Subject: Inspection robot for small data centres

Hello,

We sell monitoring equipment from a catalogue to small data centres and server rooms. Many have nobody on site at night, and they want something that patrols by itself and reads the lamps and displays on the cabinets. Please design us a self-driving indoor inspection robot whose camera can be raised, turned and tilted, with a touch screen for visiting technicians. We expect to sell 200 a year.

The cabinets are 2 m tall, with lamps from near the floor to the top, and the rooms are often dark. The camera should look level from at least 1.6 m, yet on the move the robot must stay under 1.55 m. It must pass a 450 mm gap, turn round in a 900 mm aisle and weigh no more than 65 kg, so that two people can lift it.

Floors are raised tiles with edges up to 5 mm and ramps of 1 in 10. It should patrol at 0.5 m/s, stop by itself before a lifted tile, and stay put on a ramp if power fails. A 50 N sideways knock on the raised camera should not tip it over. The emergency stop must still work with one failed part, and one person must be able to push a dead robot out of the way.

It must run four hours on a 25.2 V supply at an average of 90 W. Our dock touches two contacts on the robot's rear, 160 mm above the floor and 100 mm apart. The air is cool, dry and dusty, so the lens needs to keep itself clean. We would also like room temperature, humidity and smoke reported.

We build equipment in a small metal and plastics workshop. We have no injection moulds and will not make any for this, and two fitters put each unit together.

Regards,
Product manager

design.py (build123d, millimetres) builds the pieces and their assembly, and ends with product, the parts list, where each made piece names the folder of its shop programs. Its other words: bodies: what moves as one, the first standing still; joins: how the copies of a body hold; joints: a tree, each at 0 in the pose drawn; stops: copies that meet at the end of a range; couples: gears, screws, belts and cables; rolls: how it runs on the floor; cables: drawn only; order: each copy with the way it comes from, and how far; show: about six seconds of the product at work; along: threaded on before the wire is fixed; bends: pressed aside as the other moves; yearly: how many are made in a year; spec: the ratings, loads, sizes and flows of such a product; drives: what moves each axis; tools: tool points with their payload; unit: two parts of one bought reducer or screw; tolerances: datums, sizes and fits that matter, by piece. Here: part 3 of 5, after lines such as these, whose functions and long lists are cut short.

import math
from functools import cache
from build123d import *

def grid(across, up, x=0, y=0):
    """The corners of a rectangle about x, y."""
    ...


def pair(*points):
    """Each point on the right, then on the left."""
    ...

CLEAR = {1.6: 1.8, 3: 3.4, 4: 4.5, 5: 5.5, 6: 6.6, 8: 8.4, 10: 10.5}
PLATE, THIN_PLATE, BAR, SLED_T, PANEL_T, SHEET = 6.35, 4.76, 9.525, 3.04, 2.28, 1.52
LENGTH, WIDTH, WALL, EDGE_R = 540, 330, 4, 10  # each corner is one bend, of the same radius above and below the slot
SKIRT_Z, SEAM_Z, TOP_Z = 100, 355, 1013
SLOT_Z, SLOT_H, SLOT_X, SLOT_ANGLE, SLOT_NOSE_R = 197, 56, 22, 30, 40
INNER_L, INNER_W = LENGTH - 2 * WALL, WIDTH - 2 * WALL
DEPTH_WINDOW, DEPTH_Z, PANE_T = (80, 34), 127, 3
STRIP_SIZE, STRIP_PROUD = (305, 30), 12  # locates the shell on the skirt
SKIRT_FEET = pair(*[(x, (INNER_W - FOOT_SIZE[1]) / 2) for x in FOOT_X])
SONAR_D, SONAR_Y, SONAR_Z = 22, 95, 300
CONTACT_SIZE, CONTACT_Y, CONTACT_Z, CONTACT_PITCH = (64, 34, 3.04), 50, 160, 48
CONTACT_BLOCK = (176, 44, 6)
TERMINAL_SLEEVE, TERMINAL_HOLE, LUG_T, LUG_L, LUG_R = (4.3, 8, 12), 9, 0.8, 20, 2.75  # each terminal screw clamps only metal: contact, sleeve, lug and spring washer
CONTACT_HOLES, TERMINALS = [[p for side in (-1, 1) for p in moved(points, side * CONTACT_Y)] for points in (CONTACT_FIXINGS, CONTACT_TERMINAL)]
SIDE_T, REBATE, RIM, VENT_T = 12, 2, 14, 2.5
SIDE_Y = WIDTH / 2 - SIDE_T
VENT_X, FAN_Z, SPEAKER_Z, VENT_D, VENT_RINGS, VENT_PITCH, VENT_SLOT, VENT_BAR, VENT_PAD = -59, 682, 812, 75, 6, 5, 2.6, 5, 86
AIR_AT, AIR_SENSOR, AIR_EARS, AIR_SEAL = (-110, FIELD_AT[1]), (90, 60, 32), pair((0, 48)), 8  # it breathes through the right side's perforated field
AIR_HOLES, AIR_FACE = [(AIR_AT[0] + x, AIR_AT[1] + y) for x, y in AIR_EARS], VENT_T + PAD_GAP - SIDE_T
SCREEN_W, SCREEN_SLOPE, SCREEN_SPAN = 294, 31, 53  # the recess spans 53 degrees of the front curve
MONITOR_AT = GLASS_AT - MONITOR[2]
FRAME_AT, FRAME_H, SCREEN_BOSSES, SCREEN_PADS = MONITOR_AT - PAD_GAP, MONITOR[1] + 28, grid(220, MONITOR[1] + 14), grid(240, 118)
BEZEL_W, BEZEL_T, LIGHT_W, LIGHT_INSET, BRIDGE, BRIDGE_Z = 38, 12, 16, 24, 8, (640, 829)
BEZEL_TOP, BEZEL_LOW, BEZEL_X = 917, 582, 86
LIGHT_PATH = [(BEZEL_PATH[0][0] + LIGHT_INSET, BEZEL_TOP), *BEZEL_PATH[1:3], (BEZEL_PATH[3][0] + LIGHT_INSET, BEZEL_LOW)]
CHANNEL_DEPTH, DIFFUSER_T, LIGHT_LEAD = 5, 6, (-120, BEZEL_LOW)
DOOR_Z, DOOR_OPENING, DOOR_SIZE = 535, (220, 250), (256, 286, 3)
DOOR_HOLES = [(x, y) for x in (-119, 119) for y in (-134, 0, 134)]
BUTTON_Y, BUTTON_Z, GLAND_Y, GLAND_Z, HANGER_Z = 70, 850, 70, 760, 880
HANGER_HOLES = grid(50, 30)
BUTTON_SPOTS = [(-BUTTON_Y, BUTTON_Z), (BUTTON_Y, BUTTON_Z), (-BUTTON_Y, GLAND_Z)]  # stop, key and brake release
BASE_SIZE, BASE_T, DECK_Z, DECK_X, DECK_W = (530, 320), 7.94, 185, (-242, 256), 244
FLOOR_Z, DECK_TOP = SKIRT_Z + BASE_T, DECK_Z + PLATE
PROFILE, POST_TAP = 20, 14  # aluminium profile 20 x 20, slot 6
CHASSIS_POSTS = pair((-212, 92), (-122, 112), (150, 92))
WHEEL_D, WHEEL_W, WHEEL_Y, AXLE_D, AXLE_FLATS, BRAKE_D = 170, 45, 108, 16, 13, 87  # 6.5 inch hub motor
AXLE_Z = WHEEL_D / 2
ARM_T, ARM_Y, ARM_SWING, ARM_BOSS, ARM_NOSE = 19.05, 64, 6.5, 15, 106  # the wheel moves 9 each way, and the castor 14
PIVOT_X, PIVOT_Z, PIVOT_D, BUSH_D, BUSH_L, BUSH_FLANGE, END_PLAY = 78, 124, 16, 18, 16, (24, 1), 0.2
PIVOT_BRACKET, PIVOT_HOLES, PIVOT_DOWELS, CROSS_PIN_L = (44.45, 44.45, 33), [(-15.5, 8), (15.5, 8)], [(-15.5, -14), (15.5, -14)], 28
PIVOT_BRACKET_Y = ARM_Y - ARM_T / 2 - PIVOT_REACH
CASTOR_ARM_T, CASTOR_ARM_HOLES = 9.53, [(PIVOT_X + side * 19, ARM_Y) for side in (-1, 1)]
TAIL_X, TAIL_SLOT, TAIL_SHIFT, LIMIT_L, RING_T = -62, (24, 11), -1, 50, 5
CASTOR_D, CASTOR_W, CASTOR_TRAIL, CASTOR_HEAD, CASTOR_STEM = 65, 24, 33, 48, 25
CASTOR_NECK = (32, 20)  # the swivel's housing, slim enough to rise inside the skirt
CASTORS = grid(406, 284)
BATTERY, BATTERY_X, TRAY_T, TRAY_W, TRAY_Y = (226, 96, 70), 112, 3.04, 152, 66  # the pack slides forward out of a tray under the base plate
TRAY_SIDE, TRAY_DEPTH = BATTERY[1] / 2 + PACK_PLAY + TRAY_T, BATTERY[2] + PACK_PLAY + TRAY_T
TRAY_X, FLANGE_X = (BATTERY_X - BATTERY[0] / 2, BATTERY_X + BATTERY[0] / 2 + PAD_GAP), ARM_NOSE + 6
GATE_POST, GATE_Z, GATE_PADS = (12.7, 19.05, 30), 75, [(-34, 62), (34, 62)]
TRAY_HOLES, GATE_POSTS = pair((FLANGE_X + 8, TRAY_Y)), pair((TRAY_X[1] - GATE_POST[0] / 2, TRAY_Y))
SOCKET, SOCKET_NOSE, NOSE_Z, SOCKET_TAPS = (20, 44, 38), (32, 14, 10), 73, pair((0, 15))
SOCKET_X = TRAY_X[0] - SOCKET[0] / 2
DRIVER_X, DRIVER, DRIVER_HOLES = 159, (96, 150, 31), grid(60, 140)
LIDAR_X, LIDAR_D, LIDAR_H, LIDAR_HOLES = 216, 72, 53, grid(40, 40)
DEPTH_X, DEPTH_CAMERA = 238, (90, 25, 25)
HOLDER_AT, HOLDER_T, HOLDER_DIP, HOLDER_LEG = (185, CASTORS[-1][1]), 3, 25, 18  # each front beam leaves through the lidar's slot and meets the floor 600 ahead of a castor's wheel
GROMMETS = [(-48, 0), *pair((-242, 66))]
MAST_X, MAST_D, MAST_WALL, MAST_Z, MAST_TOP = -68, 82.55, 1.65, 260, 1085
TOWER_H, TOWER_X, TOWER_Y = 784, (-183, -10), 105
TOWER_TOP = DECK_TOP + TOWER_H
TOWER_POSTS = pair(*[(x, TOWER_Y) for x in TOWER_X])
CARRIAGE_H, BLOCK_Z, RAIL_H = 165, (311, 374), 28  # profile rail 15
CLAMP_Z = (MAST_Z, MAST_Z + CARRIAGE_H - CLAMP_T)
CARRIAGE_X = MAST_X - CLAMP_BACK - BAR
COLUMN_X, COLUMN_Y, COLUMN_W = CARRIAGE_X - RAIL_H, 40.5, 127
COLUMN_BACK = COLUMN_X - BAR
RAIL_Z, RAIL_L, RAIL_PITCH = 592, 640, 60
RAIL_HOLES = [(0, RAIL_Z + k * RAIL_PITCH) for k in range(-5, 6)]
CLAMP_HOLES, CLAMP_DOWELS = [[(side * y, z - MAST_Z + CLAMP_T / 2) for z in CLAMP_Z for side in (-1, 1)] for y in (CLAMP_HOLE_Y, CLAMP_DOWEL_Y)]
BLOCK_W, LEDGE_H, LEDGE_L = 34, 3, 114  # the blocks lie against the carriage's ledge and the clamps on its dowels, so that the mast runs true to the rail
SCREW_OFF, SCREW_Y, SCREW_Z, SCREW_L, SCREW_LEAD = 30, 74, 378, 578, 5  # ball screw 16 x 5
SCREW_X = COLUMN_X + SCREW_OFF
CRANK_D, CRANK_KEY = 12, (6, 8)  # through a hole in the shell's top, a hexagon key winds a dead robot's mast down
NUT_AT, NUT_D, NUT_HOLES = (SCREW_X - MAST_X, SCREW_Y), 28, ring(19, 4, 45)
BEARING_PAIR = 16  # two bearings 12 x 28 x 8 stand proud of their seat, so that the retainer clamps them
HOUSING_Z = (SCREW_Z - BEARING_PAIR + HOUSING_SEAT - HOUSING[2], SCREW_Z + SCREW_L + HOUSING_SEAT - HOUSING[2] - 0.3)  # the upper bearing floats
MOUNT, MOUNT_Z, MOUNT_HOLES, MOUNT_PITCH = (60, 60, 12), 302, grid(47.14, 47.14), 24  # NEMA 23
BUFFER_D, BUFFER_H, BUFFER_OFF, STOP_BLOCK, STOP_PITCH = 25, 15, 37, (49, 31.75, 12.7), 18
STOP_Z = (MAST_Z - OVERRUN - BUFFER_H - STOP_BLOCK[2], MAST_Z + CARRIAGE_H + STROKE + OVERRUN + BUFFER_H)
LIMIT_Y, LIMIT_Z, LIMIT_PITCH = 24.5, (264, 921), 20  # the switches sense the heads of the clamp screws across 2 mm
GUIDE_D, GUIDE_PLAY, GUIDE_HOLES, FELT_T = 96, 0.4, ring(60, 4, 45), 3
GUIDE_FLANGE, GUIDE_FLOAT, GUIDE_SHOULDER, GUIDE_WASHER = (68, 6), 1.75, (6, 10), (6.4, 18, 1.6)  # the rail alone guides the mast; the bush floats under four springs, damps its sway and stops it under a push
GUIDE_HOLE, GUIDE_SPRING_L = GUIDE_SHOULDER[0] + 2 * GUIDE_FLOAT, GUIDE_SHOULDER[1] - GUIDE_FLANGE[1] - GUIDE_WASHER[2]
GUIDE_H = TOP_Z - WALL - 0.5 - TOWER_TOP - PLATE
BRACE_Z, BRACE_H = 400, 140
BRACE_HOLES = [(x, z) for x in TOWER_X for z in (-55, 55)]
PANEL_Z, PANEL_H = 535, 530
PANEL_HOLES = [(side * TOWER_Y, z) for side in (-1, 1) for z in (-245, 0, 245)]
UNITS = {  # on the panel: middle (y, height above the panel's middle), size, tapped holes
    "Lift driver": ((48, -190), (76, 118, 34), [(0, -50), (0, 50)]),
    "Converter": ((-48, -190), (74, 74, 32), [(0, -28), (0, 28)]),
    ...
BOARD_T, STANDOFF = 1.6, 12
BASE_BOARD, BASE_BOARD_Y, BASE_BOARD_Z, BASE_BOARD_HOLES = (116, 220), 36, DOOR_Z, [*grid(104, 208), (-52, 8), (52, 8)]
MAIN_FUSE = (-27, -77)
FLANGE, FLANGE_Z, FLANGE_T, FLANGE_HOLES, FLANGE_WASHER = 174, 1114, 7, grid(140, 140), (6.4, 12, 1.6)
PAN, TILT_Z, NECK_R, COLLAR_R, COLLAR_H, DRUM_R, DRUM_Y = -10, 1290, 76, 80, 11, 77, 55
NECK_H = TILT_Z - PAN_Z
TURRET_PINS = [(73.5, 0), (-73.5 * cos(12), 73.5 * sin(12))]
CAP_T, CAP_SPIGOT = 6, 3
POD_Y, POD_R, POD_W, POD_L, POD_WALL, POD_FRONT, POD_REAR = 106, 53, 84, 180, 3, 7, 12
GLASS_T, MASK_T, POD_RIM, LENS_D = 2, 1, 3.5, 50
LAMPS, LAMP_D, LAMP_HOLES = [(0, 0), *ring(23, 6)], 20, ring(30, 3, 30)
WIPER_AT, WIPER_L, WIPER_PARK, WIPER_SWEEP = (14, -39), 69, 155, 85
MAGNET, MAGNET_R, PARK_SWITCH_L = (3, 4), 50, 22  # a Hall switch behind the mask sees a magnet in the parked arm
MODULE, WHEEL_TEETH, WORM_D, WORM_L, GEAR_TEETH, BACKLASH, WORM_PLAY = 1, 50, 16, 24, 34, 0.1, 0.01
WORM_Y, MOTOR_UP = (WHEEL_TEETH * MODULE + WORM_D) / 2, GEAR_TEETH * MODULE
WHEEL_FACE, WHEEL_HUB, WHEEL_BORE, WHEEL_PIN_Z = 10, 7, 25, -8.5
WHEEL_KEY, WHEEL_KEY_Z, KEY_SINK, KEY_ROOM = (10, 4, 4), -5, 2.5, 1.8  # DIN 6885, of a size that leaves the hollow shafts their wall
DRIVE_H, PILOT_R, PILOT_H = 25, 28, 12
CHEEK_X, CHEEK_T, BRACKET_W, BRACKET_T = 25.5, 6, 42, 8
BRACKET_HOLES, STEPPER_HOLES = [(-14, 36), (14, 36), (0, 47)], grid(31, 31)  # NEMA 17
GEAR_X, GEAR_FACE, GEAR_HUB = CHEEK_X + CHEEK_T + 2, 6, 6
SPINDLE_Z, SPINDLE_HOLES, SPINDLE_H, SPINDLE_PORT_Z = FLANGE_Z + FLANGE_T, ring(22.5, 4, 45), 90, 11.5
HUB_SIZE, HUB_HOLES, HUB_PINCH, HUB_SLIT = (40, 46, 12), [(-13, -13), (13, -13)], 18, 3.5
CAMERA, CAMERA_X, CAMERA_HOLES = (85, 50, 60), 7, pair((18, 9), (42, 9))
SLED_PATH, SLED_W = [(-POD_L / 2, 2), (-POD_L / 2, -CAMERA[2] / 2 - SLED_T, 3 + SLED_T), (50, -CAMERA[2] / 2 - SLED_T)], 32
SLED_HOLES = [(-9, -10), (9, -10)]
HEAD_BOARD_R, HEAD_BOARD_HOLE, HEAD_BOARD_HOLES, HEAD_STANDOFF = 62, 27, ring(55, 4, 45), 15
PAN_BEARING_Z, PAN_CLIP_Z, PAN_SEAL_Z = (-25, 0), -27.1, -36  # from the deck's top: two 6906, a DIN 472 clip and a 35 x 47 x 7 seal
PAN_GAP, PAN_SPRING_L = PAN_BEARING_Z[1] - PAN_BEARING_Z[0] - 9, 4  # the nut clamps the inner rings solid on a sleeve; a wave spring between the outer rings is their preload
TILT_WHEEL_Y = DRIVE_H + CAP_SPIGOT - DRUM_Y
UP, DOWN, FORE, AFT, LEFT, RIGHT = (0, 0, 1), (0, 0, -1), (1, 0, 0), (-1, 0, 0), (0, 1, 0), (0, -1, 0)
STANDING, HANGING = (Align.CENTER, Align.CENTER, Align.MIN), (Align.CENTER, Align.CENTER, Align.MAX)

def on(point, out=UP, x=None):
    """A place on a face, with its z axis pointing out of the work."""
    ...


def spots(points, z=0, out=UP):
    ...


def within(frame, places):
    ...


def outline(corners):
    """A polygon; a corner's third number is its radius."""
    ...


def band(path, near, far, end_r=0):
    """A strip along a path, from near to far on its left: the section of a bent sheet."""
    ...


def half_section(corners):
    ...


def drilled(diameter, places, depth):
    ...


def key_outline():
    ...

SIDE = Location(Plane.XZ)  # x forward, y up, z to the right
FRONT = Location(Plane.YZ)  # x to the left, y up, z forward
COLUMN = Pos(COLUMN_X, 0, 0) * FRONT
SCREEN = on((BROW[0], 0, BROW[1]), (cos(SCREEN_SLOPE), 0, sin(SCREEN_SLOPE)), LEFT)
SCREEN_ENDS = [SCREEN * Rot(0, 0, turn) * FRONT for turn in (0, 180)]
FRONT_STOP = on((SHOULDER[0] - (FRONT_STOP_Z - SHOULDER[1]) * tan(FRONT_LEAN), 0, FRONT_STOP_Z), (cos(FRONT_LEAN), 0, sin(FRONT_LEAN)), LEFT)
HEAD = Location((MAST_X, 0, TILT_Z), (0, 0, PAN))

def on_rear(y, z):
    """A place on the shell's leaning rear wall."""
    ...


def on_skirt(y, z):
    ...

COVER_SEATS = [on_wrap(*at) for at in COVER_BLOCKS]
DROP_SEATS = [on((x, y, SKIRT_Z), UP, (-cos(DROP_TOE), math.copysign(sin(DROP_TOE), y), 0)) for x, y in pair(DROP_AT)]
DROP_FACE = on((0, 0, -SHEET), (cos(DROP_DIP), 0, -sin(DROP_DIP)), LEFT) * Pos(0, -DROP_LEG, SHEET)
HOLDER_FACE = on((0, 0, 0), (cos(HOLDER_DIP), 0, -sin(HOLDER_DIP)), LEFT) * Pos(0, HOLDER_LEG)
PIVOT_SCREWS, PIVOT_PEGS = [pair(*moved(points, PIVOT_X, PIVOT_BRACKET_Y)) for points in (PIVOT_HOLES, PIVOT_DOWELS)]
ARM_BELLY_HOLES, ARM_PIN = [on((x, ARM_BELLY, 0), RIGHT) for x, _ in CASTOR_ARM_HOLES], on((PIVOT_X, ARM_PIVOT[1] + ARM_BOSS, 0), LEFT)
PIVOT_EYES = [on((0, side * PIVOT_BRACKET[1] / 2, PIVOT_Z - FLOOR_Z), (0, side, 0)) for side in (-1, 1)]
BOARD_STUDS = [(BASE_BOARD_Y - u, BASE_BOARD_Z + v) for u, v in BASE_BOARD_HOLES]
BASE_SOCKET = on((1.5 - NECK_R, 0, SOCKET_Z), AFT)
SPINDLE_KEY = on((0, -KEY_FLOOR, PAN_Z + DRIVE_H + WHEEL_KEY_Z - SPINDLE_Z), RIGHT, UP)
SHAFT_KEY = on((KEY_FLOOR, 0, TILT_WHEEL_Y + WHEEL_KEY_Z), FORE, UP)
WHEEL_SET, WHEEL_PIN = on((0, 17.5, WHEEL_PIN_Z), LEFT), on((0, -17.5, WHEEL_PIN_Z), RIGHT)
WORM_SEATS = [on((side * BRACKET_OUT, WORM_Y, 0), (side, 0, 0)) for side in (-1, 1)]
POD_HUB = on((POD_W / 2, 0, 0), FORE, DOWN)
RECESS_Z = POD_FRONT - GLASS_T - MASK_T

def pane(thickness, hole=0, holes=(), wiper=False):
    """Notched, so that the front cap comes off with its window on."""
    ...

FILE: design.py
@cache
def make_camera_mask():
    return pane(MASK_T, LENS_D - 4, [(0, 0)], wiper=True)


@cache
def make_lamp_mask():
    return pane(MASK_T, LAMP_D + 0.5, LAMPS)


@cache
def make_camera_window():
    return pane(GLASS_T, wiper=True)


@cache
def make_lamp_window():
    return pane(GLASS_T)


@cache
def make_camera_sled():
    with BuildPart() as sled:
        extrude(band(SLED_PATH, 0, SLED_T), SLED_W / 2, both=True)
        drilled(CLEAR[3], [on((x, -CAMERA[2] / 2, y), LEFT) for x, y in CAMERA_HOLES], SLED_T)
        drilled(CLEAR[3], [on((-POD_L / 2, z, y), AFT) for y, z in SLED_HOLES], SLED_T)
    return sled.part


WIPER_T, WIPER_LIFT, BLADE, BLADE_PRESS = THIN_PLATE, 3, (49, 7, 0.5), 0.2  # the lip is bent over by the glass
WIPER_SET = on((0, 5, WIPER_T / 2), LEFT)


@cache
def make_wiper_arm():
    with BuildPart() as arm:
        extrude(outline([(-5, -5, 4), (7, -5, 3), (12, -2.5, 6), (WIPER_L, -2.5, 2), (WIPER_L, 2.5, 2), (12, 2.5, 6), (7, 5, 3), (-5, 5, 4)]), WIPER_T)
        drilled(3, spots([(0, 0)], WIPER_T), WIPER_T)
        drilled(2, [WIPER_SET], 5)
        drilled(MAGNET[0] + 0.1, spots([(MAGNET_R, 0)], WIPER_T), WIPER_T)
    return arm.part


@cache
def make_wiper_blade():
    with BuildPart() as blade:
        Box(*BLADE, align=(Align.MAX, Align.MAX, Align.MIN))
    return blade.part


# ---------------------------------------------------------------- circuit boards
@cache
def make_base_board():
    with BuildPart() as board:
        with BuildSketch():
            RectangleRounded(*BASE_BOARD, 3)
        extrude(amount=BOARD_T)
        drilled(3.2, spots(BASE_BOARD_HOLES, BOARD_T), BOARD_T)
        drilled(2.4, spots([MAIN_FUSE], BOARD_T), BOARD_T)  # the fuse holder's peg
    return board.part


@cache
def make_head_board():
    with BuildPart() as board:
        Cylinder(HEAD_BOARD_R, BOARD_T, align=STANDING)
        drilled(HEAD_BOARD_HOLE, spots([(0, 0)], BOARD_T), BOARD_T)
        drilled(3.2, spots(HEAD_BOARD_HOLES, BOARD_T), BOARD_T)
    return board.part


# ---------------------------------------------------------------- bought parts
KEY = {1.6: 1.5, 3: 2.5, 4: 3, 5: 4, 6: 5, 8: 6}
SMALL_KEY = {2: 0.9, 3: 2, 4: 2.5, 5: 3, 6: 4}
CAP_HEAD = {1.6: 3, 3: 5.5, 4: 7, 5: 8.5, 6: 10, 8: 13}


def turned(corners, key=0, depth=0):
    """A turned part, with a hexagon socket in its top if it takes a key."""
    with BuildPart() as part:
        revolve(half_section(corners), Axis.Z)
        if key:
            with BuildSketch(Plane.XY.offset(max(corner[1] for corner in corners))):
                RegularPolygon(key / 2, 6, major_radius=False)
            extrude(amount=-depth, mode=Mode.SUBTRACT)
    return part.part


def shank(size, length):
    return [(0, -length), (size / 2, -length, 0.12 * size)]


@cache
def make_cap_screw(size, length):  # ISO 4762
    return turned([*shank(size, length), (size / 2, 0), (CAP_HEAD[size] / 2, 0), (CAP_HEAD[size] / 2, size, 0.1 * size), (0, size)], KEY[size], 0.55 * size)


@cache
def make_button_screw(size, length):  # ISO 7380
    r, h = 5.25 if size == 6 else 0.95 * size, 0.55 * size
    with BuildPart() as screw:
        add(turned([*shank(size, length), (size / 2, 0), (r, 0), (r, h), (0, h)], SMALL_KEY[size], 0.6 * h))
        fillet(screw.faces().sort_by(Axis.Z)[-1].outer_wire().edges(), 0.65 * h)
    return screw.part


@cache
def make_sunk_screw(size, length):  # ISO 10642
    return turned([*shank(size, length), (size / 2, -0.62 * size), (1.12 * size, 0), (0, 0)], SMALL_KEY[size], 0.44 * size)


@cache
def make_set_screw(size, length):  # ISO 4026
    return turned([*shank(size, length), (size / 2, 0), (0, 0)], size / 2, size / 2)


@cache
def make_tapping_screw(length):
    with BuildPart() as screw:
        add(turned([(0, -length), (0.35, -length), (1.75, 2.8 - length), (1.75, 0), (3.3, 0), (3.3, 2.9, 1.1), (0, 2.9)]))
        with Locations(Pos(0, 0, 2.9), Location((0, 0, 2.9), (0, 0, 90))):
            Box(3.6, 0.8, 1.6, align=HANGING, mode=Mode.SUBTRACT)
    return screw.part


@cache
def make_shoulder_screw(shoulder, length, size, thread, head):  # ISO 7379
    r = shoulder / 2 - 0.01
    return turned([*shank(size, length + thread), (size / 2, -length), (r, -length), (r, 0), (size, 0), (size, head, 0.6), (0, head)], shoulder / 2, 0.4 * shoulder)


@cache
def make_nut(size, flats, height, nose=0):
    with BuildPart() as nut:
        with BuildSketch(Plane.XY.offset(nose)):
            RegularPolygon(flats / 2, 6, major_radius=False)
        extrude(amount=height)
        if nose:
            Cylinder(size / 2 + 2.5, nose, align=STANDING)
        Cylinder(size / 2, nose + height, align=STANDING, mode=Mode.SUBTRACT)
    return nut.part


@cache
def make_lock_nut(size, flats, hexagon, height):  # ISO 10511
    with BuildPart() as nut:
        add(make_nut(size, flats, hexagon))
        add(turned([(size / 2, hexagon), (0.47 * flats, hexagon), (0.47 * flats, height, 0.11 * size), (size / 2, height)]))
    return nut.part


@cache
def make_sleeve(bore, outside, length, start=0):
    """Washers, inserts and plain rings."""
    return turned([(bore / 2, start), (outside / 2, start), (outside / 2, start + length), (bore / 2, start + length)])


@cache
def make_dowel(diameter, length):  # ISO 2338 and ISO 8734
    return turned([(0, 0), (diameter / 2, 0, 0.1 * diameter), (diameter / 2, length, 0.1 * diameter), (0, length)])


@cache
def make_wheel_key():  # DIN 6885 A
    with BuildPart() as key:
        extrude(key_outline(), WHEEL_KEY[2])
        chamfer(key.edges().filter_by(Plane.XY), 0.2)
    return key.part


@cache
def make_ring_lug():  # DIN 46234
    with BuildPart() as lug:
        with BuildSketch():
            Circle(TERMINAL_SLEEVE[1] / 2)
            Rectangle(4, LUG_L, align=(Align.CENTER, Align.MIN))
            Circle(TERMINAL_SLEEVE[0] / 2, mode=Mode.SUBTRACT)
        extrude(amount=LUG_T)
        with Locations(on((0, LUG_L, LUG_R + 0.1), LEFT)):
            Cylinder(LUG_R, 10, align=HANGING)
    return lug.part


@cache
def make_clinch_nut():
    return turned([(2, -0.9), (2.7, -0.9), (2.7, 0), (3.95, 0), (3.95, 2), (2, 2)])


@cache
def make_standoff(length):
    with BuildPart() as standoff:
        with BuildSketch():
            RegularPolygon(2.75, 6, major_radius=False)
        extrude(amount=length)
        Cylinder(1.5, 6, align=HANGING)
        drilled(3, spots([(0, 0)], length), 7)
    return standoff.part


@cache
def make_hammer_nut():
    with BuildPart() as nut:
        extrude(Plane.YZ * outline([(-2.9, 1.3), (-2.9, 0), (-5, 0), (-5, -1.6), (-3.5, -3.1), (3.5, -3.1), (5, -1.6), (5, 0), (2.9, 0), (2.9, 1.3)]), 2.9, both=True)
        drilled(4, spots([(0, 0)], 1.3), 5)
    return nut.part


@cache
def make_e_clip(groove, thickness):  # DIN 6799
    with BuildPart() as clip:
        add(make_sleeve(groove, 2 * groove, thickness))
        Box(groove, 0.85 * groove, thickness, align=(Align.MIN, Align.CENTER, Align.MIN), mode=Mode.SUBTRACT)
    return clip.part


@cache
def make_circlip():  # DIN 472
    with BuildPart() as clip:
        add(make_sleeve(42, 49.5, 1.75))
        Box(30, 12, 2, align=(Align.MIN, Align.CENTER, Align.MIN), mode=Mode.SUBTRACT)
        drilled(2, spots(pair((21.2, 8.5)), 1.75), 2)
    return clip.part


@cache
def make_inner_ring(bore, outside, width):
    rim = bore / 2 + 0.16 * (outside - bore)
    return turned([(bore / 2, 0, 0.3), (rim, 0), (rim, width), (bore / 2, width, 0.3)])


@cache
def make_outer_ring(bore, outside, width, flange=0):
    inside, r = bore / 2 + 0.16 * (outside - bore) + 0.3, outside / 2
    rim = [(r, width - flange), (r + flange, width - flange), (r + flange, width)] if flange else [(r, width, 0.3)]
    return turned([(inside, 0), (r, 0, 0.3), *rim, (inside, width)])


@cache
def make_shaft_seal(shaft, outside):
    r, rim = shaft / 2, outside / 2
    return turned([(r, 0), (rim, 0), (rim, 7, 0.4), (rim - 1.5, 7), (rim - 1.5, 1.5), (r + 1.5, 1.5), (r + 1.5, 5.5), (r, 5.5)])


@cache
def make_pivot_bush():
    bore, rim = PIVOT_D / 2 + 0.02, BUSH_FLANGE[0] / 2
    return turned([(bore, -BUSH_L), (BUSH_D / 2, -BUSH_L, 0.3), (BUSH_D / 2, 0), (rim, 0), (rim, BUSH_FLANGE[1]), (bore, BUSH_FLANGE[1])])


@cache
def make_grommet():
    return turned([(3.5, -3), (6, -3), (7.1, -1), (7.1, 0), (6.5, 0), (6.5, BASE_T), (8.5, BASE_T), (8.5, BASE_T + 2, 1), (3.5, BASE_T + 2)])


@cache
def make_cable_bush():
    return turned([(4.6, -4), (5.52, -4, 0.3), (5.52, 0), (6.3, 0), (6.3, 0.8), (4.6, 0.8, 0.3)])


@cache
def make_castor_head():
    r, z = CASTOR_NECK[0] / 2, -CASTOR_NECK[1]
    return turned([(0, z - 5.6), (9, z - 5.6), (9, z - 3.6), (7, z - 3.6), (7, z), (r, z), (r, 0, 1.5), (5, 0), (5, CASTOR_STEM, 1), (0, CASTOR_STEM)])


CASTOR_AXLE = on((CASTOR_TRAIL, 0, CASTOR_D / 2 - SKIRT_Z), LEFT)
FORK_TOP, FORK_T, FORK_GAP = -CASTOR_NECK[1] - 0.2, 3, CASTOR_W + 4


@cache
def make_castor_fork():
    axle, r = CASTOR_AXLE.position.Z, CASTOR_HEAD / 2
    leg = [(-r, FORK_TOP), (-r, FORK_TOP - 8, 8), (CASTOR_TRAIL - 7, axle - 13, 9), (CASTOR_TRAIL + 14, axle - 8, 9), (r + 4, FORK_TOP - 7, 20), (r + 4, FORK_TOP)]
    with BuildPart() as fork:
        extrude(Plane.XZ * outline(leg), FORK_GAP / 2 + FORK_T, both=True)
        with Locations((0, 0, FORK_TOP)):
            Cylinder(r + 1, 6, align=HANGING)
        with Locations((0, 0, FORK_TOP - FORK_T)):
            Box(3 * CASTOR_D, FORK_GAP, SKIRT_Z, align=HANGING, mode=Mode.SUBTRACT)
        drilled(14.2, spots([(0, 0)], FORK_TOP), FORK_T)
        with Locations(CASTOR_AXLE):
            Cylinder(4, 2 * FORK_GAP, mode=Mode.SUBTRACT)
    return fork.part


@cache
def make_castor_axle():
    z = FORK_GAP / 2 + FORK_T
    return turned([(0, -z - 3), (6, -z - 3, 1.5), (6, -z), (4, -z), (4, z), (6, z), (6, z + 3, 1.5), (0, z + 3)])


@cache
def make_castor_hub():
    z, hub = CASTOR_W / 2, FORK_GAP / 2 - 0.2
    half = [(4.05, hub), (9, hub), (9, z - 4), (19, z - 4), (20, z), (24, z)]
    return turned([*[(r, -h) for r, h in half], *half[::-1]])


def tyre(bore, diameter, width, edge):
    with BuildPart() as rubber:
        Cylinder(diameter / 2, width)
        fillet(rubber.edges().filter_by(GeomType.CIRCLE), edge)
        Cylinder(bore / 2, width, mode=Mode.SUBTRACT)
    return rubber.part


@cache
def make_castor_tyre():
    return tyre(48, CASTOR_D, CASTOR_W, 6)


HUB_RIM, HUB_GAP, AXLE_END = 66, 55, ARM_Y - ARM_T / 2 - WHEEL_Y - WHEEL_W / 2
AXLE_SHOULDER = AXLE_END + ARM_T


@cache
def make_hub_stator():
    """z from the middle of the wheel, outward."""
    with BuildPart() as stator:
        add(turned([(0, AXLE_END), (AXLE_D / 2, AXLE_END, 0.5), (AXLE_D / 2, AXLE_SHOULDER), (10, AXLE_SHOULDER), (10, -13), (HUB_GAP, -13), (HUB_GAP, 13), (10, 13), (10, 18), (0, 18)]))
        with Locations(*[(0, side * (AXLE_FLATS / 2 + 2), AXLE_SHOULDER) for side in (-1, 1)]):
            Box(AXLE_D, 4, ARM_T, align=HANGING, mode=Mode.SUBTRACT)
    return stator.part


@cache
def make_hub_brake():
    return turned([(10, AXLE_SHOULDER + 1), (BRAKE_D / 2, AXLE_SHOULDER + 1, 1), (BRAKE_D / 2, -WHEEL_W / 2 - 0.3), (10, -WHEEL_W / 2 - 0.3)])


@cache
def make_hub_rotor():
    z = WHEEL_W / 2
    return turned([(10.05, -z), (HUB_RIM, -z), (HUB_RIM, z), (56, z), (56, z - 2), (0, z - 2), (0, 18.2), (10.05, 18.2), (10.05, 15), (HUB_GAP + 0.5, 15), (HUB_GAP + 0.5, -15), (10.05, -15)])


@cache
def make_hub_cover():
    return turned([(0, WHEEL_W / 2 - 2), (56, WHEEL_W / 2 - 2), (56, WHEEL_W / 2), (0, WHEEL_W / 2)])


@cache
def make_drive_tyre():
    return tyre(2 * HUB_RIM, WHEEL_D, WHEEL_W, 14)


@cache
def make_case(size, holes=(), thread=4, corner=3):
    """A unit in a closed case, with tapped holes underneath."""
    with BuildPart() as case:
        with BuildSketch():
            RectangleRounded(*size[:2], corner)
        extrude(amount=size[2])
        if holes:
            drilled(thread, spots(holes, 0, DOWN), 2 * thread)
    return case.part


PACK_Z = SKIRT_Z - TRAY_DEPTH + TRAY_T


@cache
def make_battery():
    """A finger grip in its front, its contacts in a well at the rear."""
    with BuildPart() as pack:
        Box(*BATTERY, align=STANDING)
        fillet(pack.edges(), 4)
        with Locations(on((-BATTERY[0] / 2, 0, NOSE_Z - PACK_Z), AFT)):
            Box(*[size + 2 for size in SOCKET_NOSE], align=HANGING, mode=Mode.SUBTRACT)
        with Locations(on((BATTERY[0] / 2, 0, BATTERY[2] / 2), FORE)):
            Box(44, 22, 16, align=HANGING, mode=Mode.SUBTRACT)
            with Locations((0, 6, -4)):
                Box(44, 34, 12, align=HANGING, mode=Mode.SUBTRACT)
    return pack.part


@cache
def make_battery_socket():
    with BuildPart() as socket:
        Box(*SOCKET, align=HANGING)
        with Locations(on((SOCKET[0] / 2, 0, NOSE_Z - SKIRT_Z), FORE)):
            Box(*SOCKET_NOSE, align=STANDING)
        chamfer(socket.edges().group_by(Axis.X)[-1], 2)
        drilled(4, spots(SOCKET_TAPS), 8)
    return socket.part


@cache
def make_wheel_driver():
    with BuildPart() as driver:
        Box(*DRIVER[:2], 3, align=STANDING)
        Box(DRIVER[0], DRIVER[1] - 24, DRIVER[2], align=STANDING)
        drilled(CLEAR[4], spots(DRIVER_HOLES, 3), 3)
    return driver.part


@cache
def make_lidar():
    r = LIDAR_D / 2
    with BuildPart() as lidar:
        add(turned([(0, 0), (r, 0), (r, 24, 2), (r - 3, 24), (r - 6, LIDAR_H, 3), (0, LIDAR_H)]))
        drilled(3, spots(LIDAR_HOLES, 0, DOWN), 7)
    return lidar.part


@cache
def make_air_sensor():
    """z inward from its ears; its own fan draws air in at the front and blows it out into the shell."""
    with BuildPart() as box:
        with BuildSketch(Plane.XY.offset(AIR_FACE)):
            RectangleRounded(*AIR_SENSOR[:2], 3)
        extrude(amount=AIR_SENSOR[2])
        with BuildSketch():
            SlotCenterPoint((0, 0), AIR_EARS[1], 16)
        extrude(amount=3)
        drilled(40, spots([(-15, 0)], AIR_FACE, DOWN), 3)
        drilled(24, spots([(22, 0)], AIR_FACE + AIR_SENSOR[2]), 3)
        drilled(4.2, spots(AIR_EARS, 3), 3)
    return box.part


@cache
def make_sonar():
    return turned([(0, -18), (SONAR_D / 2, -18, 1), (SONAR_D / 2, 0), (12.5, 0), (12.5, 1.5, 0.6), (8, 1.5), (8, 1), (0, 1)])


@cache
def make_light_strip():
    with BuildPart() as strip:
        extrude(band([(LIGHT_PATH[0][0] + 4, BEZEL_TOP), *LIGHT_PATH[1:3], (LIGHT_PATH[3][0] + 4, BEZEL_LOW)], -4, 4), 3)
    return strip.part


@cache
def make_fan():
    with BuildPart() as fan:
        with BuildSketch():
            RectangleRounded(80, 80, 4)
            Circle(38, mode=Mode.SUBTRACT)
            Circle(16)
        extrude(amount=25)
        with PolarLocations(27, 4):
            Box(24, 3, 2, align=STANDING)
        with Locations((0, 0, 14)), PolarLocations(25.5, 7):
            Box(21, 20, 1.2, rotation=(35, 0, 0))
        drilled(4.3, spots(grid(71.5, 71.5), 25), 25)
    return fan.part


@cache
def make_speaker():
    with BuildPart() as speaker:
        with BuildSketch():
            RectangleRounded(78, 78, 8)
            Circle(34, mode=Mode.SUBTRACT)
        extrude(amount=3)
        revolve(half_section([(34, 1), (36, 3), (20, 18), (26, 18), (26, 34, 1), (0, 34), (0, 12), (12, 14)]), Axis.Z)
        drilled(4.2, spots(grid(63, 63), 3), 3)
    return speaker.part


def panel_head(*corners):
    """A 22 mm panel device, IEC 60947-5-1."""
    return turned([(0, -14), (11, -14, 0.5), (11, 0), *corners])

@cache
def make_stop_button():
    return panel_head((14.5, 0), (14.5, 9, 1), (11, 9), (11, 18), (20, 20), (20, 30, 4), (0, 32))


@cache
def make_key_switch():
    with BuildPart() as head:
        add(panel_head((14.5, 0), (14.5, 8, 1.5), (9, 8), (9, 12, 1), (0, 12)))
        with Locations((0, 0, 12)):
            Box(2, 8, 10, align=HANGING, mode=Mode.SUBTRACT)
    return head.part


@cache
def make_release_button():
    """Its button lies below its guard ring."""
    return panel_head((14.5, 0), (14.5, 11, 1), (12, 11), (12, 9), (0, 9))


CONTACTS_DEEP = 43


@cache
def make_switch_block():
    with BuildPart() as block:
        Cylinder(14, 12, align=STANDING)
        with Locations((0, 0, 12)):
            Box(28, 38, CONTACTS_DEEP - 12, align=STANDING)
        drilled(22, spots([(0, 0)], 0, DOWN), 12)
    return block.part


@cache
def make_gland():
    with BuildPart() as gland:
        add(turned([(4, -8), (8, -8), (8, 0), (7.6, 0), (7.6, 5.5), (10.6, 5.5), (10.6, 25, 3), (4, 25)]))
        add(make_nut(8, 19, 3.5))
    return gland.part


@cache
def make_crank_plug():
    r = CRANK_D / 2
    return turned([(0, -WALL), (r, -WALL, 0.5), (r, 0), (r + 2, 0), (r + 2, 1.5, 0.5), (0, 1.5)])


RAIL = (15, 15)


@cache
def make_rail():
    with BuildPart() as rail:
        with Locations((0, RAIL_Z)):
            Box(RAIL[0], RAIL_L, RAIL[1], align=STANDING)
        with Locations(*[(side * RAIL[0] / 2, RAIL_Z, 10) for side in (-1, 1)]):
            Box(3, RAIL_L, 3.4, mode=Mode.SUBTRACT)
        drilled(CLEAR[4], spots(RAIL_HOLES, RAIL[1]), RAIL[1])
        drilled(7.5, spots(RAIL_HOLES, RAIL[1]), 5.3)
    return rail.part


@cache
def make_rail_block():
    with BuildPart() as block:
        with Locations((0, 0, RAIL_H)):
            Box(BLOCK_W, 39.4, RAIL_H - 4.3, align=HANGING)
        with Locations((0, 0, RAIL_H - 0.5)):
            Box(33, 61.4, RAIL_H - 4.8, align=HANGING)
        Box(RAIL[0] + 0.1, 62, RAIL[1] + 0.05, align=STANDING, mode=Mode.SUBTRACT)
        with Locations(*[(side * (RAIL[0] / 2 - 0.4), 0, 10) for side in (-1, 1)]):
            Box(2, 61.4, 3.3)
        drilled(4, spots(grid(26, 26), RAIL_H), 6)
    return block.part


JOURNAL_L, DRIVE_END = 36, 51


@cache
def make_ball_screw():
    with BuildPart() as screw:
        add(turned([(0, -DRIVE_END), (5, -DRIVE_END, 0.5), (5, -JOURNAL_L), (6, -JOURNAL_L, 0.5), (6, 0), (8, 0), (8, SCREW_L), (6, SCREW_L), (6, SCREW_L + 10, 0.5), (0, SCREW_L + 10)], *CRANK_KEY))
        with Locations((0, 4.5, -DRIVE_END)):
            Box(10, 1, 12, align=(Align.CENTER, Align.MIN, Align.MIN), mode=Mode.SUBTRACT)
    return screw.part


@cache
def make_ball_nut():
    with BuildPart() as nut:
        add(turned([(8.05, -10), (24, -10), (24, 0), (NUT_D / 2, 0), (NUT_D / 2, 32, 0.5), (8.05, 32)]))
        Box(40, 50, 100, mode=Mode.INTERSECT)
        drilled(CLEAR[5], spots(NUT_HOLES), 10)
    return nut.part


COUPLING_SETS = [on((0, 11.5, 7.5), LEFT), on((0, 12.5, 24), LEFT)]


@cache
def make_coupling():
    with BuildPart() as coupling:
        add(turned([(4, 0), (12.5, 0, 0.5), (12.5, 12), (10, 12), (10, 18), (12.5, 18), (12.5, 30, 0.5), (5, 30), (5, 15), (4, 15)]))
        drilled(4, [place * Pos(0, 0, 1) for place in COUPLING_SETS], 11)
    return coupling.part


LIFT_MOTOR_L, STEPPER_L = 108, 34


@cache
def make_lift_motor():  # NEMA 23
    with BuildPart() as motor:
        with BuildSketch():
            RectangleRounded(56.4, 56.4, 4)
        extrude(amount=-LIFT_MOTOR_L)
        with Locations(*[(1.05 * x, 1.05 * y, -5) for x, y in MOUNT_HOLES]):
            Box(12, 12, LIFT_MOTOR_L, align=HANGING, mode=Mode.SUBTRACT)
        Cylinder(19.05, 1.6, align=STANDING)
        drilled(5, spots(MOUNT_HOLES), 5)
        add(make_rotor_room(8, 19, 36), mode=Mode.SUBTRACT)
    return motor.part


@cache
def make_stepper():  # NEMA 17
    with BuildPart() as motor:
        with BuildSketch() as plan:
            Rectangle(42, 42)
            chamfer(plan.vertices(), 4)
        extrude(amount=-STEPPER_L)
        Cylinder(11, 2, align=STANDING)
        drilled(3, spots(STEPPER_HOLES), 5)
        add(make_rotor_room(5, 13, 18), mode=Mode.SUBTRACT)
    return motor.part


@cache
def make_rotor_room(shaft, radius, length):
    r = shaft / 2 + 0.03
    return turned([(0, -length - 14), (r, -length - 14), (r, -length - 8.2), (radius + 0.2, -length - 8.2), (radius + 0.2, -7.8), (r, -7.8), (r, 3), (0, 3)])


@cache
def make_rotor(shaft, radius, length, reach, flat=0):
    r = shaft / 2
    with BuildPart() as rotor:
        add(turned([(0, -length - 13.8), (r, -length - 13.8), (r, -length - 8), (radius, -length - 8), (radius, -8), (r, -8), (r, reach, 0.3), (0, reach)]))
        if flat:
            with Locations((0, r - 0.5, reach)):
                Box(shaft, 1, flat, align=(Align.CENTER, Align.MIN, Align.MAX), mode=Mode.SUBTRACT)
    return rotor.part


LIMIT_H = 21


@cache
def make_limit_switch():
    with BuildPart() as switch:
        Box(12, LIMIT_PITCH + 8, 6, align=STANDING)
        Box(12, LIMIT_PITCH - 7, LIMIT_H, align=STANDING)
        drilled(CLEAR[3], spots(pair((0, LIMIT_PITCH / 2)), 6), 6)
    return switch.part


@cache
def make_buffer():
    return turned([*shank(6, 12), (3, 0), (BUFFER_D / 2, 0), (BUFFER_D / 2, BUFFER_H, 1), (0, BUFFER_H)])


@cache
def make_slip_ring():
    return turned([(0, -26), (7.9, -26, 0.5), (7.9, 0), (10, 0), (10, 2), (3.05, 2), (3.05, -4), (5.05, -4), (5.05, -20), (0, -20)])


@cache
def make_slip_ring_rotor():
    return turned([(0, -19.9), (5, -19.9), (5, -4.1), (3, -4.1), (3, 6), (0, 6)])


PLUG_L, BOOT_L = 41, 42


@cache
def make_head_socket():
    return turned([(0, -10), (10, -10, 0.5), (10, 0), (13, 0), (13, 2.5), (10, 2.5), (10, 11, 0.5), (0, 11)])


@cache
def make_head_plug():
    return turned([(10, 3), (13, 3, 0.5), (13, 18, 0.5), (12.3, 18), (12.3, PLUG_L, 1), (0, PLUG_L), (0, 11), (10, 11)])


@cache
def make_plug_boot():
    return turned([(0, PLUG_L), (11, PLUG_L), (11, PLUG_L + 12), (5.5, PLUG_L + BOOT_L), (0, PLUG_L + BOOT_L)])


@cache
def make_camera():
    """z along the lens, y up."""
    with BuildPart() as camera:
        Box(*CAMERA[1:], CAMERA[0] - 14, align=STANDING)
        Cylinder(LENS_D / 2 - 2, CAMERA[0], align=STANDING)
        with Locations((0, 0, CAMERA[0] + 58)):
            Sphere(60, mode=Mode.SUBTRACT)
        drilled(3, CAMERA_TAPS, 5)
    return camera.part


CAMERA_TAPS = [on((y, -CAMERA[2] / 2, x - CAMERA_X), RIGHT) for x, y in CAMERA_HOLES]
LAMP_L, LAMP_FLANGE = 35, 13


@cache
def make_lamp():
    with BuildPart() as lamp:
        Cylinder(36, LAMP_L, align=HANGING)
        for z in range(LAMP_FLANGE, LAMP_L - 2, 5):
            add(make_sleeve(40, 74, 3, -z - 3), mode=Mode.SUBTRACT)
        with Locations(*LAMPS):
            Cylinder(LAMP_D / 2, RECESS_Z, align=STANDING)
        drilled(CLEAR[3], spots(LAMP_HOLES), LAMP_FLANGE)
        drilled(6.5, spots(LAMP_HOLES, -LAMP_FLANGE), LAMP_L)
    return lamp.part


WIPER_MOTOR = (12, 10, 32)


@cache
def make_wiper_motor():
    with BuildPart() as motor:
        Box(*WIPER_MOTOR, align=HANGING)
        Cylinder(2, 0.6, align=STANDING)
        drilled(1.6, spots([(-4.5, 0), (4.5, 0)]), 2.5)
        revolve(half_section([(0, -6), (2.6, -6), (2.6, -3), (1.53, -3), (1.53, 1), (0, 1)]), Axis.Z, mode=Mode.SUBTRACT)
    return motor.part


@cache
def make_park_switch():
    return turned([*shank(4, PARK_SWITCH_L), (2, 0), (0, 0)])


@cache
def make_wiper_shaft():
    reach = POD_FRONT + WIPER_LIFT + WIPER_T
    with BuildPart() as shaft:
        add(turned([(0, -5.9), (2.5, -5.9), (2.5, -3.1), (1.5, -3.1), (1.5, reach, 0.2), (0, reach)]))
        with Locations((0, 1, reach)):
            Box(3, 1, WIPER_T + 1, align=(Align.CENTER, Align.MIN, Align.MAX), mode=Mode.SUBTRACT)
    return shaft.part


# ---------------------------------------------------------------- where the copies lie; right before left, pan before tilt
SIDES = (-1, 1)
FLIP = Rot(180, 0, 0)


def up(z):
    return Pos(0, 0, z)


def each_of(frames, *places):
    return [frame * place for frame in frames for place in places]


def on_column(points, z=0, out=UP):
    return within(COLUMN, spots(points, z, out))


def on_shell_sides(points, z, out=UP):
    """The same places on both sides, z outward from the side's inner face."""
    return [on((x, side * (SIDE_Y + z), height), (0, side * out[2], 0)) for side in SIDES for x, height in points]


ARMS = [Pos(0, side * ARM_Y, AXLE_Z) * SIDE for side in SIDES]
WHEELS = [on((0, side * (WHEEL_Y + WHEEL_W / 2), AXLE_Z), (0, side, 0)) for side in SIDES]
PIVOTS = [on((PIVOT_X, 0, PIVOT_Z), (0, side, 0), UP) for side in SIDES]
PIVOT_BRACKETS = [on((PIVOT_X, side * PIVOT_BRACKET_Y, FLOOR_Z), UP, (side, 0, 0)) for side in SIDES]
AXLE_CAPS = spots(pair((0, ARM_Y)), AXLE_Z - AXLE_FLATS / 2, DOWN)
CASTOR_SEATS = spots(CASTORS, SKIRT_Z)
GATE = Pos(TRAY_X[1], 0, 0) * FRONT
AIR = on((AIR_AT[0], -SIDE_Y, AIR_AT[1]), LEFT)
DEPTH_MOUNT = Pos(DEPTH_X, 0, DEPTH_Z) * FRONT
CONTACT_FACE = on_skirt(0, CONTACT_Z)
TERMINAL_ENDS = within(CONTACT_FACE, [on((x, y, CONTACT_BLOCK[2] - TERMINAL_SLEEVE[2]), DOWN, AFT) for x, y in TERMINALS])
CHARGER = on_skirt(0, SONAR_Z)
HOLDERS = spots(pair(HOLDER_AT), SLOT_Z + SLOT_H + WALL)
BUTTONS = [on_rear(*spot) for spot in BUTTON_SPOTS]
GLAND = on_rear(GLAND_Y, GLAND_Z)
PANEL = Pos(TOWER_X[1] + PROFILE / 2, 0, PANEL_Z) * FRONT
BRACE_SEATS = [on((x, side * (TOWER_Y + PROFILE / 2), BRACE_Z + z), (0, side, 0), UP) for side in SIDES for x, z in BRACE_HOLES]
SLOT_SEATS = BRACE_SEATS + within(PANEL, [on((*point, 0), UP, LEFT) for point in PANEL_HOLES])
BOARD = on((COLUMN_BACK - STANDOFF, BASE_BOARD_Y, BASE_BOARD_Z), AFT, RIGHT)
MAST, SCREW = Pos(MAST_X, 0, 0), Pos(SCREW_X, SCREW_Y, 0)
GUIDE = MAST * up(TOWER_TOP + PLATE)
CARRIAGE = Pos(CARRIAGE_X, 0, MAST_Z) * FRONT
HEAD_BASE, SPINDLE_FOOT, DECK = MAST * up(FLANGE_Z), MAST * up(SPINDLE_Z), HEAD * up(-NECK_H)
TILT_AXIS = HEAD * on((0, 0, 0), LEFT, DOWN)
DRIVES = [DECK * up(DRIVE_H) * Rot(0, 0, -90), TILT_AXIS * up(TILT_WHEEL_Y)]
WORM_WHEELS = [DRIVES[0] * Rot(0, 0, -PAN), DRIVES[1]]
WORM_TURN = (-PAN * WHEEL_TEETH, 0)
WORMS = [drive * on((0, WORM_Y, 0), FORE, DOWN) * Rot(0, 0, turn) for drive, turn in zip(DRIVES, WORM_TURN)]
STEPPERS = each_of(DRIVES, on((CHEEK_X, WORM_Y, MOTOR_UP), FORE, DOWN))
ROTORS = [motor * Rot(0, 0, 180 / GEAR_TEETH - turn) for motor, turn in zip(STEPPERS, WORM_TURN)]
GEARS = each_of(WORMS, up(GEAR_X)) + each_of(ROTORS, up(GEAR_X - CHEEK_X))
WORM_BEARINGS = each_of(DRIVES, *[seat * up(-4.5) for seat in WORM_SEATS])
CAPS = [HEAD * on((0, side * DRUM_Y, 0), (0, side, 0)) for side in SIDES]
HEAD_BOARD = HEAD * Pos(0, DRUM_Y - CAP_SPIGOT - HEAD_STANDOFF, 0) * SIDE
PODS = [HEAD * Pos(0, side * POD_Y, 0) for side in SIDES]
TUBES = [PODS[0] * FRONT, PODS[1] * on((0, 0, 0), AFT, RIGHT)]
HUBS = each_of(TUBES, POD_HUB * up(-POD_WALL - HUB_SIZE[2] / 2))
FRONTS, REARS = each_of(PODS, on((POD_L / 2, 0, 0), FORE)), each_of(PODS, on((-POD_L / 2, 0, 0), AFT, RIGHT))
WIPER_MOUNT = FRONTS[0] * Pos(*WIPER_AT)
WIPER = WIPER_MOUNT * Rot(0, 0, WIPER_PARK)
DIFFUSER_SEATS = [Pos(0, y, 0) * SIDE for y in (DIFFUSER_T - BEZEL_T - WIDTH / 2, WIDTH / 2 + BEZEL_T)]

PLACES = {
    "Base plate": [up(SKIRT_Z)],
    **dict.fromkeys(("Castor head", "Castor fork"), CASTOR_SEATS),
    **dict.fromkeys(("Castor axle", "Castor hub", "Castor tyre"), each_of(CASTOR_SEATS, CASTOR_AXLE)),
    "Castor nut": spots(CASTORS[:2], FLOOR_Z) + spots(CASTORS[2:], SKIRT_Z + CASTOR_ARM_T),
    "Pivot bracket": PIVOT_BRACKETS,
    "Swing arm": ARMS,
    "Castor arm": [up(SKIRT_Z + CASTOR_ARM_T) * FLIP, up(SKIRT_Z)],
    "Pivot shaft": PIVOTS,
    "Pivot bush": each_of(PIVOT_BRACKETS, *PIVOT_EYES),
    "Pivot dowel": spots(PIVOT_PEGS, FLOOR_Z + 6, DOWN),
    "Cross pin": each_of(ARMS, ARM_PIN * up(-CROSS_PIN_L)),
    "Axle cap": AXLE_CAPS,
    **dict.fromkeys(("Hub motor stator", "Hub motor brake", "Hub motor rotor", "Hub motor cover", "Drive tyre"), WHEELS),
    "Limit screw": spots(pair((TAIL_X, ARM_Y)), SKIRT_Z - LIMIT_L, DOWN),
    "Stop ring": spots(pair((TAIL_X, ARM_Y)), SKIRT_Z - LIMIT_L) + spots(pair((TAIL_X, ARM_Y)), SKIRT_Z, DOWN),
    "Battery tray": [up(SKIRT_Z) * FRONT],
    "Gate post": spots(GATE_POSTS, SKIRT_Z - TRAY_T),
    "Battery socket": [Pos(SOCKET_X, 0, SKIRT_Z)],
    "Battery": [Pos(BATTERY_X, 0, PACK_Z)],
    "Battery gate": [GATE],
    "Foam pad": within(GATE, spots(GATE_PADS, 0, DOWN)) + within(SCREEN, spots(SCREEN_PADS, FRAME_AT)),
    "Wheel driver": [Pos(DRIVER_X, 0, FLOOR_Z)],
    "Lead grommet": spots(GROMMETS, SKIRT_Z),
    "Depth bracket": [Pos(DEPTH_X, 0, FLOOR_Z) * SIDE],
    "Depth camera": [DEPTH_MOUNT],
    "Drop bracket": each_of(DROP_SEATS, SIDE),
    "Drop holder": each_of(HOLDERS, SIDE),
    "Drop sensor": each_of(DROP_SEATS, DROP_FACE) + each_of(HOLDERS, HOLDER_FACE),
    "Chassis post": spots(CHASSIS_POSTS, FLOOR_Z),
    "Deck": [up(DECK_Z)],
    "Lidar": [Pos(LIDAR_X, 0, DECK_TOP)],

    "Tower post": spots(TOWER_POSTS, DECK_TOP),
    "Top plate": [up(TOWER_TOP)],
    "Tower brace": [Pos(0, y, BRACE_Z) * SIDE for y in (-TOWER_Y - PROFILE / 2, TOWER_Y + PROFILE / 2 + PANEL_T)],
    "Hammer nut": each_of(SLOT_SEATS, up(-1.6)),
    "Equipment panel": [PANEL],
    **{name: [PANEL * Pos(*at, PANEL_T)] for name, (at, _, _) in UNITS.items()},
    "Board standoff": on_column(BOARD_STUDS, -BAR, DOWN),
    "Base board": [BOARD],
    "Shell hanger": [Pos(COLUMN_BACK, 0, HANGER_Z) * SIDE],
    "Hanger nut": within(on_rear(0, HANGER_Z), spots(HANGER_HOLES, -WALL - SHEET, DOWN)),
    **dict.fromkeys(("Lift column", "Lift rail"), [COLUMN]),
    "Rail block": on_column([(0, z) for z in BLOCK_Z]),
    "Carriage plate": [CARRIAGE],
    "Clamp dowel": within(CARRIAGE, spots(CLAMP_DOWELS, BAR - 6)),
    "Mast clamp": [MAST * up(CLAMP_Z[0])],
    "Nut clamp": [MAST * up(CLAMP_Z[1])],
    "Ball screw": [SCREW * up(SCREW_Z)],
    "Ball nut": [SCREW * up(CLAMP_Z[1])],
    "Screw housing": [SCREW * up(z) for z in HOUSING_Z],
    **dict.fromkeys(("Thrust bearing inner ring", "Thrust bearing outer ring"), [SCREW * up(SCREW_Z - z) for z in (BEARING_PAIR, BEARING_PAIR / 2)]),
    **dict.fromkeys(("Top bearing inner ring", "Top bearing outer ring"), [SCREW * up(SCREW_Z + SCREW_L)]),
    "Bearing retainer": [SCREW * up(SCREW_Z)],
    "Screw lock nut": [SCREW * up(SCREW_Z - BEARING_PAIR) * FLIP],
    "Coupling": [SCREW * up(MOUNT_Z + 8)],
    **dict.fromkeys(("Motor mount", "Lift motor", "Lift motor rotor"), [SCREW * up(MOUNT_Z)]),
    "Stop block": [Pos(COLUMN_X, 0, z + STOP_BLOCK[2] / 2) for z in STOP_Z],
    "Buffer": [on((COLUMN_X + BUFFER_OFF, 0, STOP_Z[0] + STOP_BLOCK[2])), on((COLUMN_X + BUFFER_OFF, 0, STOP_Z[1]), DOWN)],
    "Limit switch": on_column([(LIMIT_Y, z) for z in LIMIT_Z]),
    "Guide bush": [GUIDE],
    "Guide washer": within(GUIDE, spots(GUIDE_HOLES, GUIDE_FLANGE[1])),
    "Guide spring": within(GUIDE, spots(GUIDE_HOLES, GUIDE_SHOULDER[1] - GUIDE_SPRING_L)),
    "Guide screw with thread lock": within(GUIDE, spots(GUIDE_HOLES, GUIDE_SHOULDER[1])),
    "Mast wiper": [GUIDE * up(GUIDE_H - FELT_T)],
    "Mast": [MAST * up(MAST_Z)],
    "Mast plug": [MAST * up(MAST_TOP)],
    "Mast plate": [HEAD_BASE * up(-PLATE)],

    "Skirt": [up(SKIRT_Z)],
    "Slot floor": [up(SLOT_Z - WALL)],
    "Slot wall": [up(SLOT_Z)],
    "Slot ceiling": [up(SLOT_Z + SLOT_H)],
    "Seam strip": [on((side * INNER_L / 2, 0, SEAM_Z + STRIP_PROUD - STRIP_SIZE[1] / 2), (-side, 0, 0)) for side in SIDES],
    "Skirt foot": spots(SKIRT_FEET, FLOOR_Z),
    "Foot insert": spots(SKIRT_FEET, FLOOR_Z, DOWN),
    "Depth window": [on((LENGTH / 2 - PANE_T, 0, DEPTH_Z), FORE)],
    "Ultrasonic sensor": [on_skirt(side * SONAR_Y, SONAR_Z) for side in SIDES],
    "Contact block": [CONTACT_FACE],
    "Charging contact": [CONTACT_FACE * Pos(side * CONTACT_Y, 0, CONTACT_BLOCK[2]) for side in SIDES],
    "Contact washer": within(CONTACT_FACE, spots(CONTACT_HOLES, -WALL, DOWN)),
    "Contact nut": within(CONTACT_FACE, spots(CONTACT_HOLES, -WALL - 1, DOWN)),
    "Terminal sleeve": each_of(TERMINAL_ENDS, up(-TERMINAL_SLEEVE[2])),
    "Ring lug": TERMINAL_ENDS,
    "Terminal washer": each_of(TERMINAL_ENDS, up(LUG_T)),
    "Terminal nut": each_of(TERMINAL_ENDS, up(LUG_T + 1)),
    "Charger socket": [CHARGER],
    "Charger socket nut": [CHARGER * up(-WALL) * FLIP],
    "Shell side right": [Pos(0, -SIDE_Y, 0) * SIDE],
    "Shell side left": [Pos(0, SIDE_Y, 0) * SIDE],
    **dict.fromkeys(("Shell wrap", "Shell front"), [SIDE]),
    "Cover block": within(Pos(0, SIDE_Y, 0) * SIDE, COVER_SEATS),
    "Cover insert": within(Pos(0, SIDE_Y, 0) * SIDE, each_of(COVER_SEATS, FLIP)),
    "Air sensor box": [AIR],
    "Air seal": [AIR * up(VENT_T - SIDE_T)],
    "Screen rail": SCREEN_ENDS,
    "Screen cheek": each_of(SCREEN_ENDS, up(SCREEN_W / 2)),
    "Touch screen": [SCREEN * up(MONITOR_AT)],
    "Screen clamp": [SCREEN * up(FRAME_AT - SHEET)],
    "Light bezel right": [Pos(0, -WIDTH / 2, 0) * SIDE],
    "Light bezel left": [Pos(0, WIDTH / 2, 0) * SIDE],
    **dict.fromkeys(("Diffuser low", "Diffuser middle", "Diffuser high"), DIFFUSER_SEATS),
    "LED strip": [Pos(0, y, 0) * SIDE for y in (-WIDTH / 2, WIDTH / 2 + 3)],
    "Fan": on_shell_sides([(VENT_X, FAN_Z)], 0, DOWN),
    "Speaker": on_shell_sides([(VENT_X, SPEAKER_Z)], 0, DOWN),
    "Emergency stop button": [BUTTONS[0], FRONT_STOP],
    "Key switch": BUTTONS[1:2],
    "Brake release button": BUTTONS[2:],
    "Switch block": each_of([*BUTTONS, FRONT_STOP], up(-WALL) * FLIP),
    "Cable gland": [GLAND],
    "Gland nut": [GLAND * up(-WALL) * FLIP],
    "Crank plug": [SCREW * up(TOP_Z)],
    "Service door": [on_rear(0, DOOR_Z)],
    "Door insert": within(on_rear(0, DOOR_Z), spots(DOOR_HOLES)),

    "Head base": [HEAD_BASE],
    **dict.fromkeys(("Head socket", "Head plug", "Head plug boot"), [HEAD_BASE * BASE_SOCKET]),
    "Flange washer": within(HEAD_BASE, spots(FLANGE_HOLES, FLANGE_T)),
    "Pan spindle": [SPINDLE_FOOT],
    "Pan deck": [DECK],
    **dict.fromkeys(("Pan bearing inner ring", "Pan bearing outer ring"), [DECK * up(z) for z in PAN_BEARING_Z]),
    **dict.fromkeys(("Pan spacer", "Pan sleeve"), [DECK * up(PAN_BEARING_Z[1] - PAN_GAP)]),
    "Pan wave spring": [DECK * up(PAN_BEARING_Z[1] - PAN_SPRING_L)],
    "Pan circlip": [DECK * up(PAN_CLIP_Z)],
    "Pan seal": [DECK * up(PAN_SEAL_Z)],
    "Pan collar": [DECK * up(PAN_BEARING_Z[1] + 9)],
    "Pan lock nut": [DRIVES[0] * up(WHEEL_FACE / 2)],
    **dict.fromkeys(("Slip ring", "Slip ring rotor"), [SPINDLE_FOOT * up(SPINDLE_H + 1)]),
    "Turret": [HEAD],
    "Turret pin": within(DECK, spots(TURRET_PINS, -6)),
    "Worm wheel": WORM_WHEELS,
    "Wheel key": [SPINDLE_FOOT * SPINDLE_KEY, TILT_AXIS * SHAFT_KEY],
    "Flag pin": each_of(WORM_WHEELS, WHEEL_PIN * up(-4.8)),
    "Worm bracket": DRIVES,
    "Worm": WORMS,
    **dict.fromkeys(("Worm bearing inner ring", "Worm bearing outer ring"), WORM_BEARINGS),
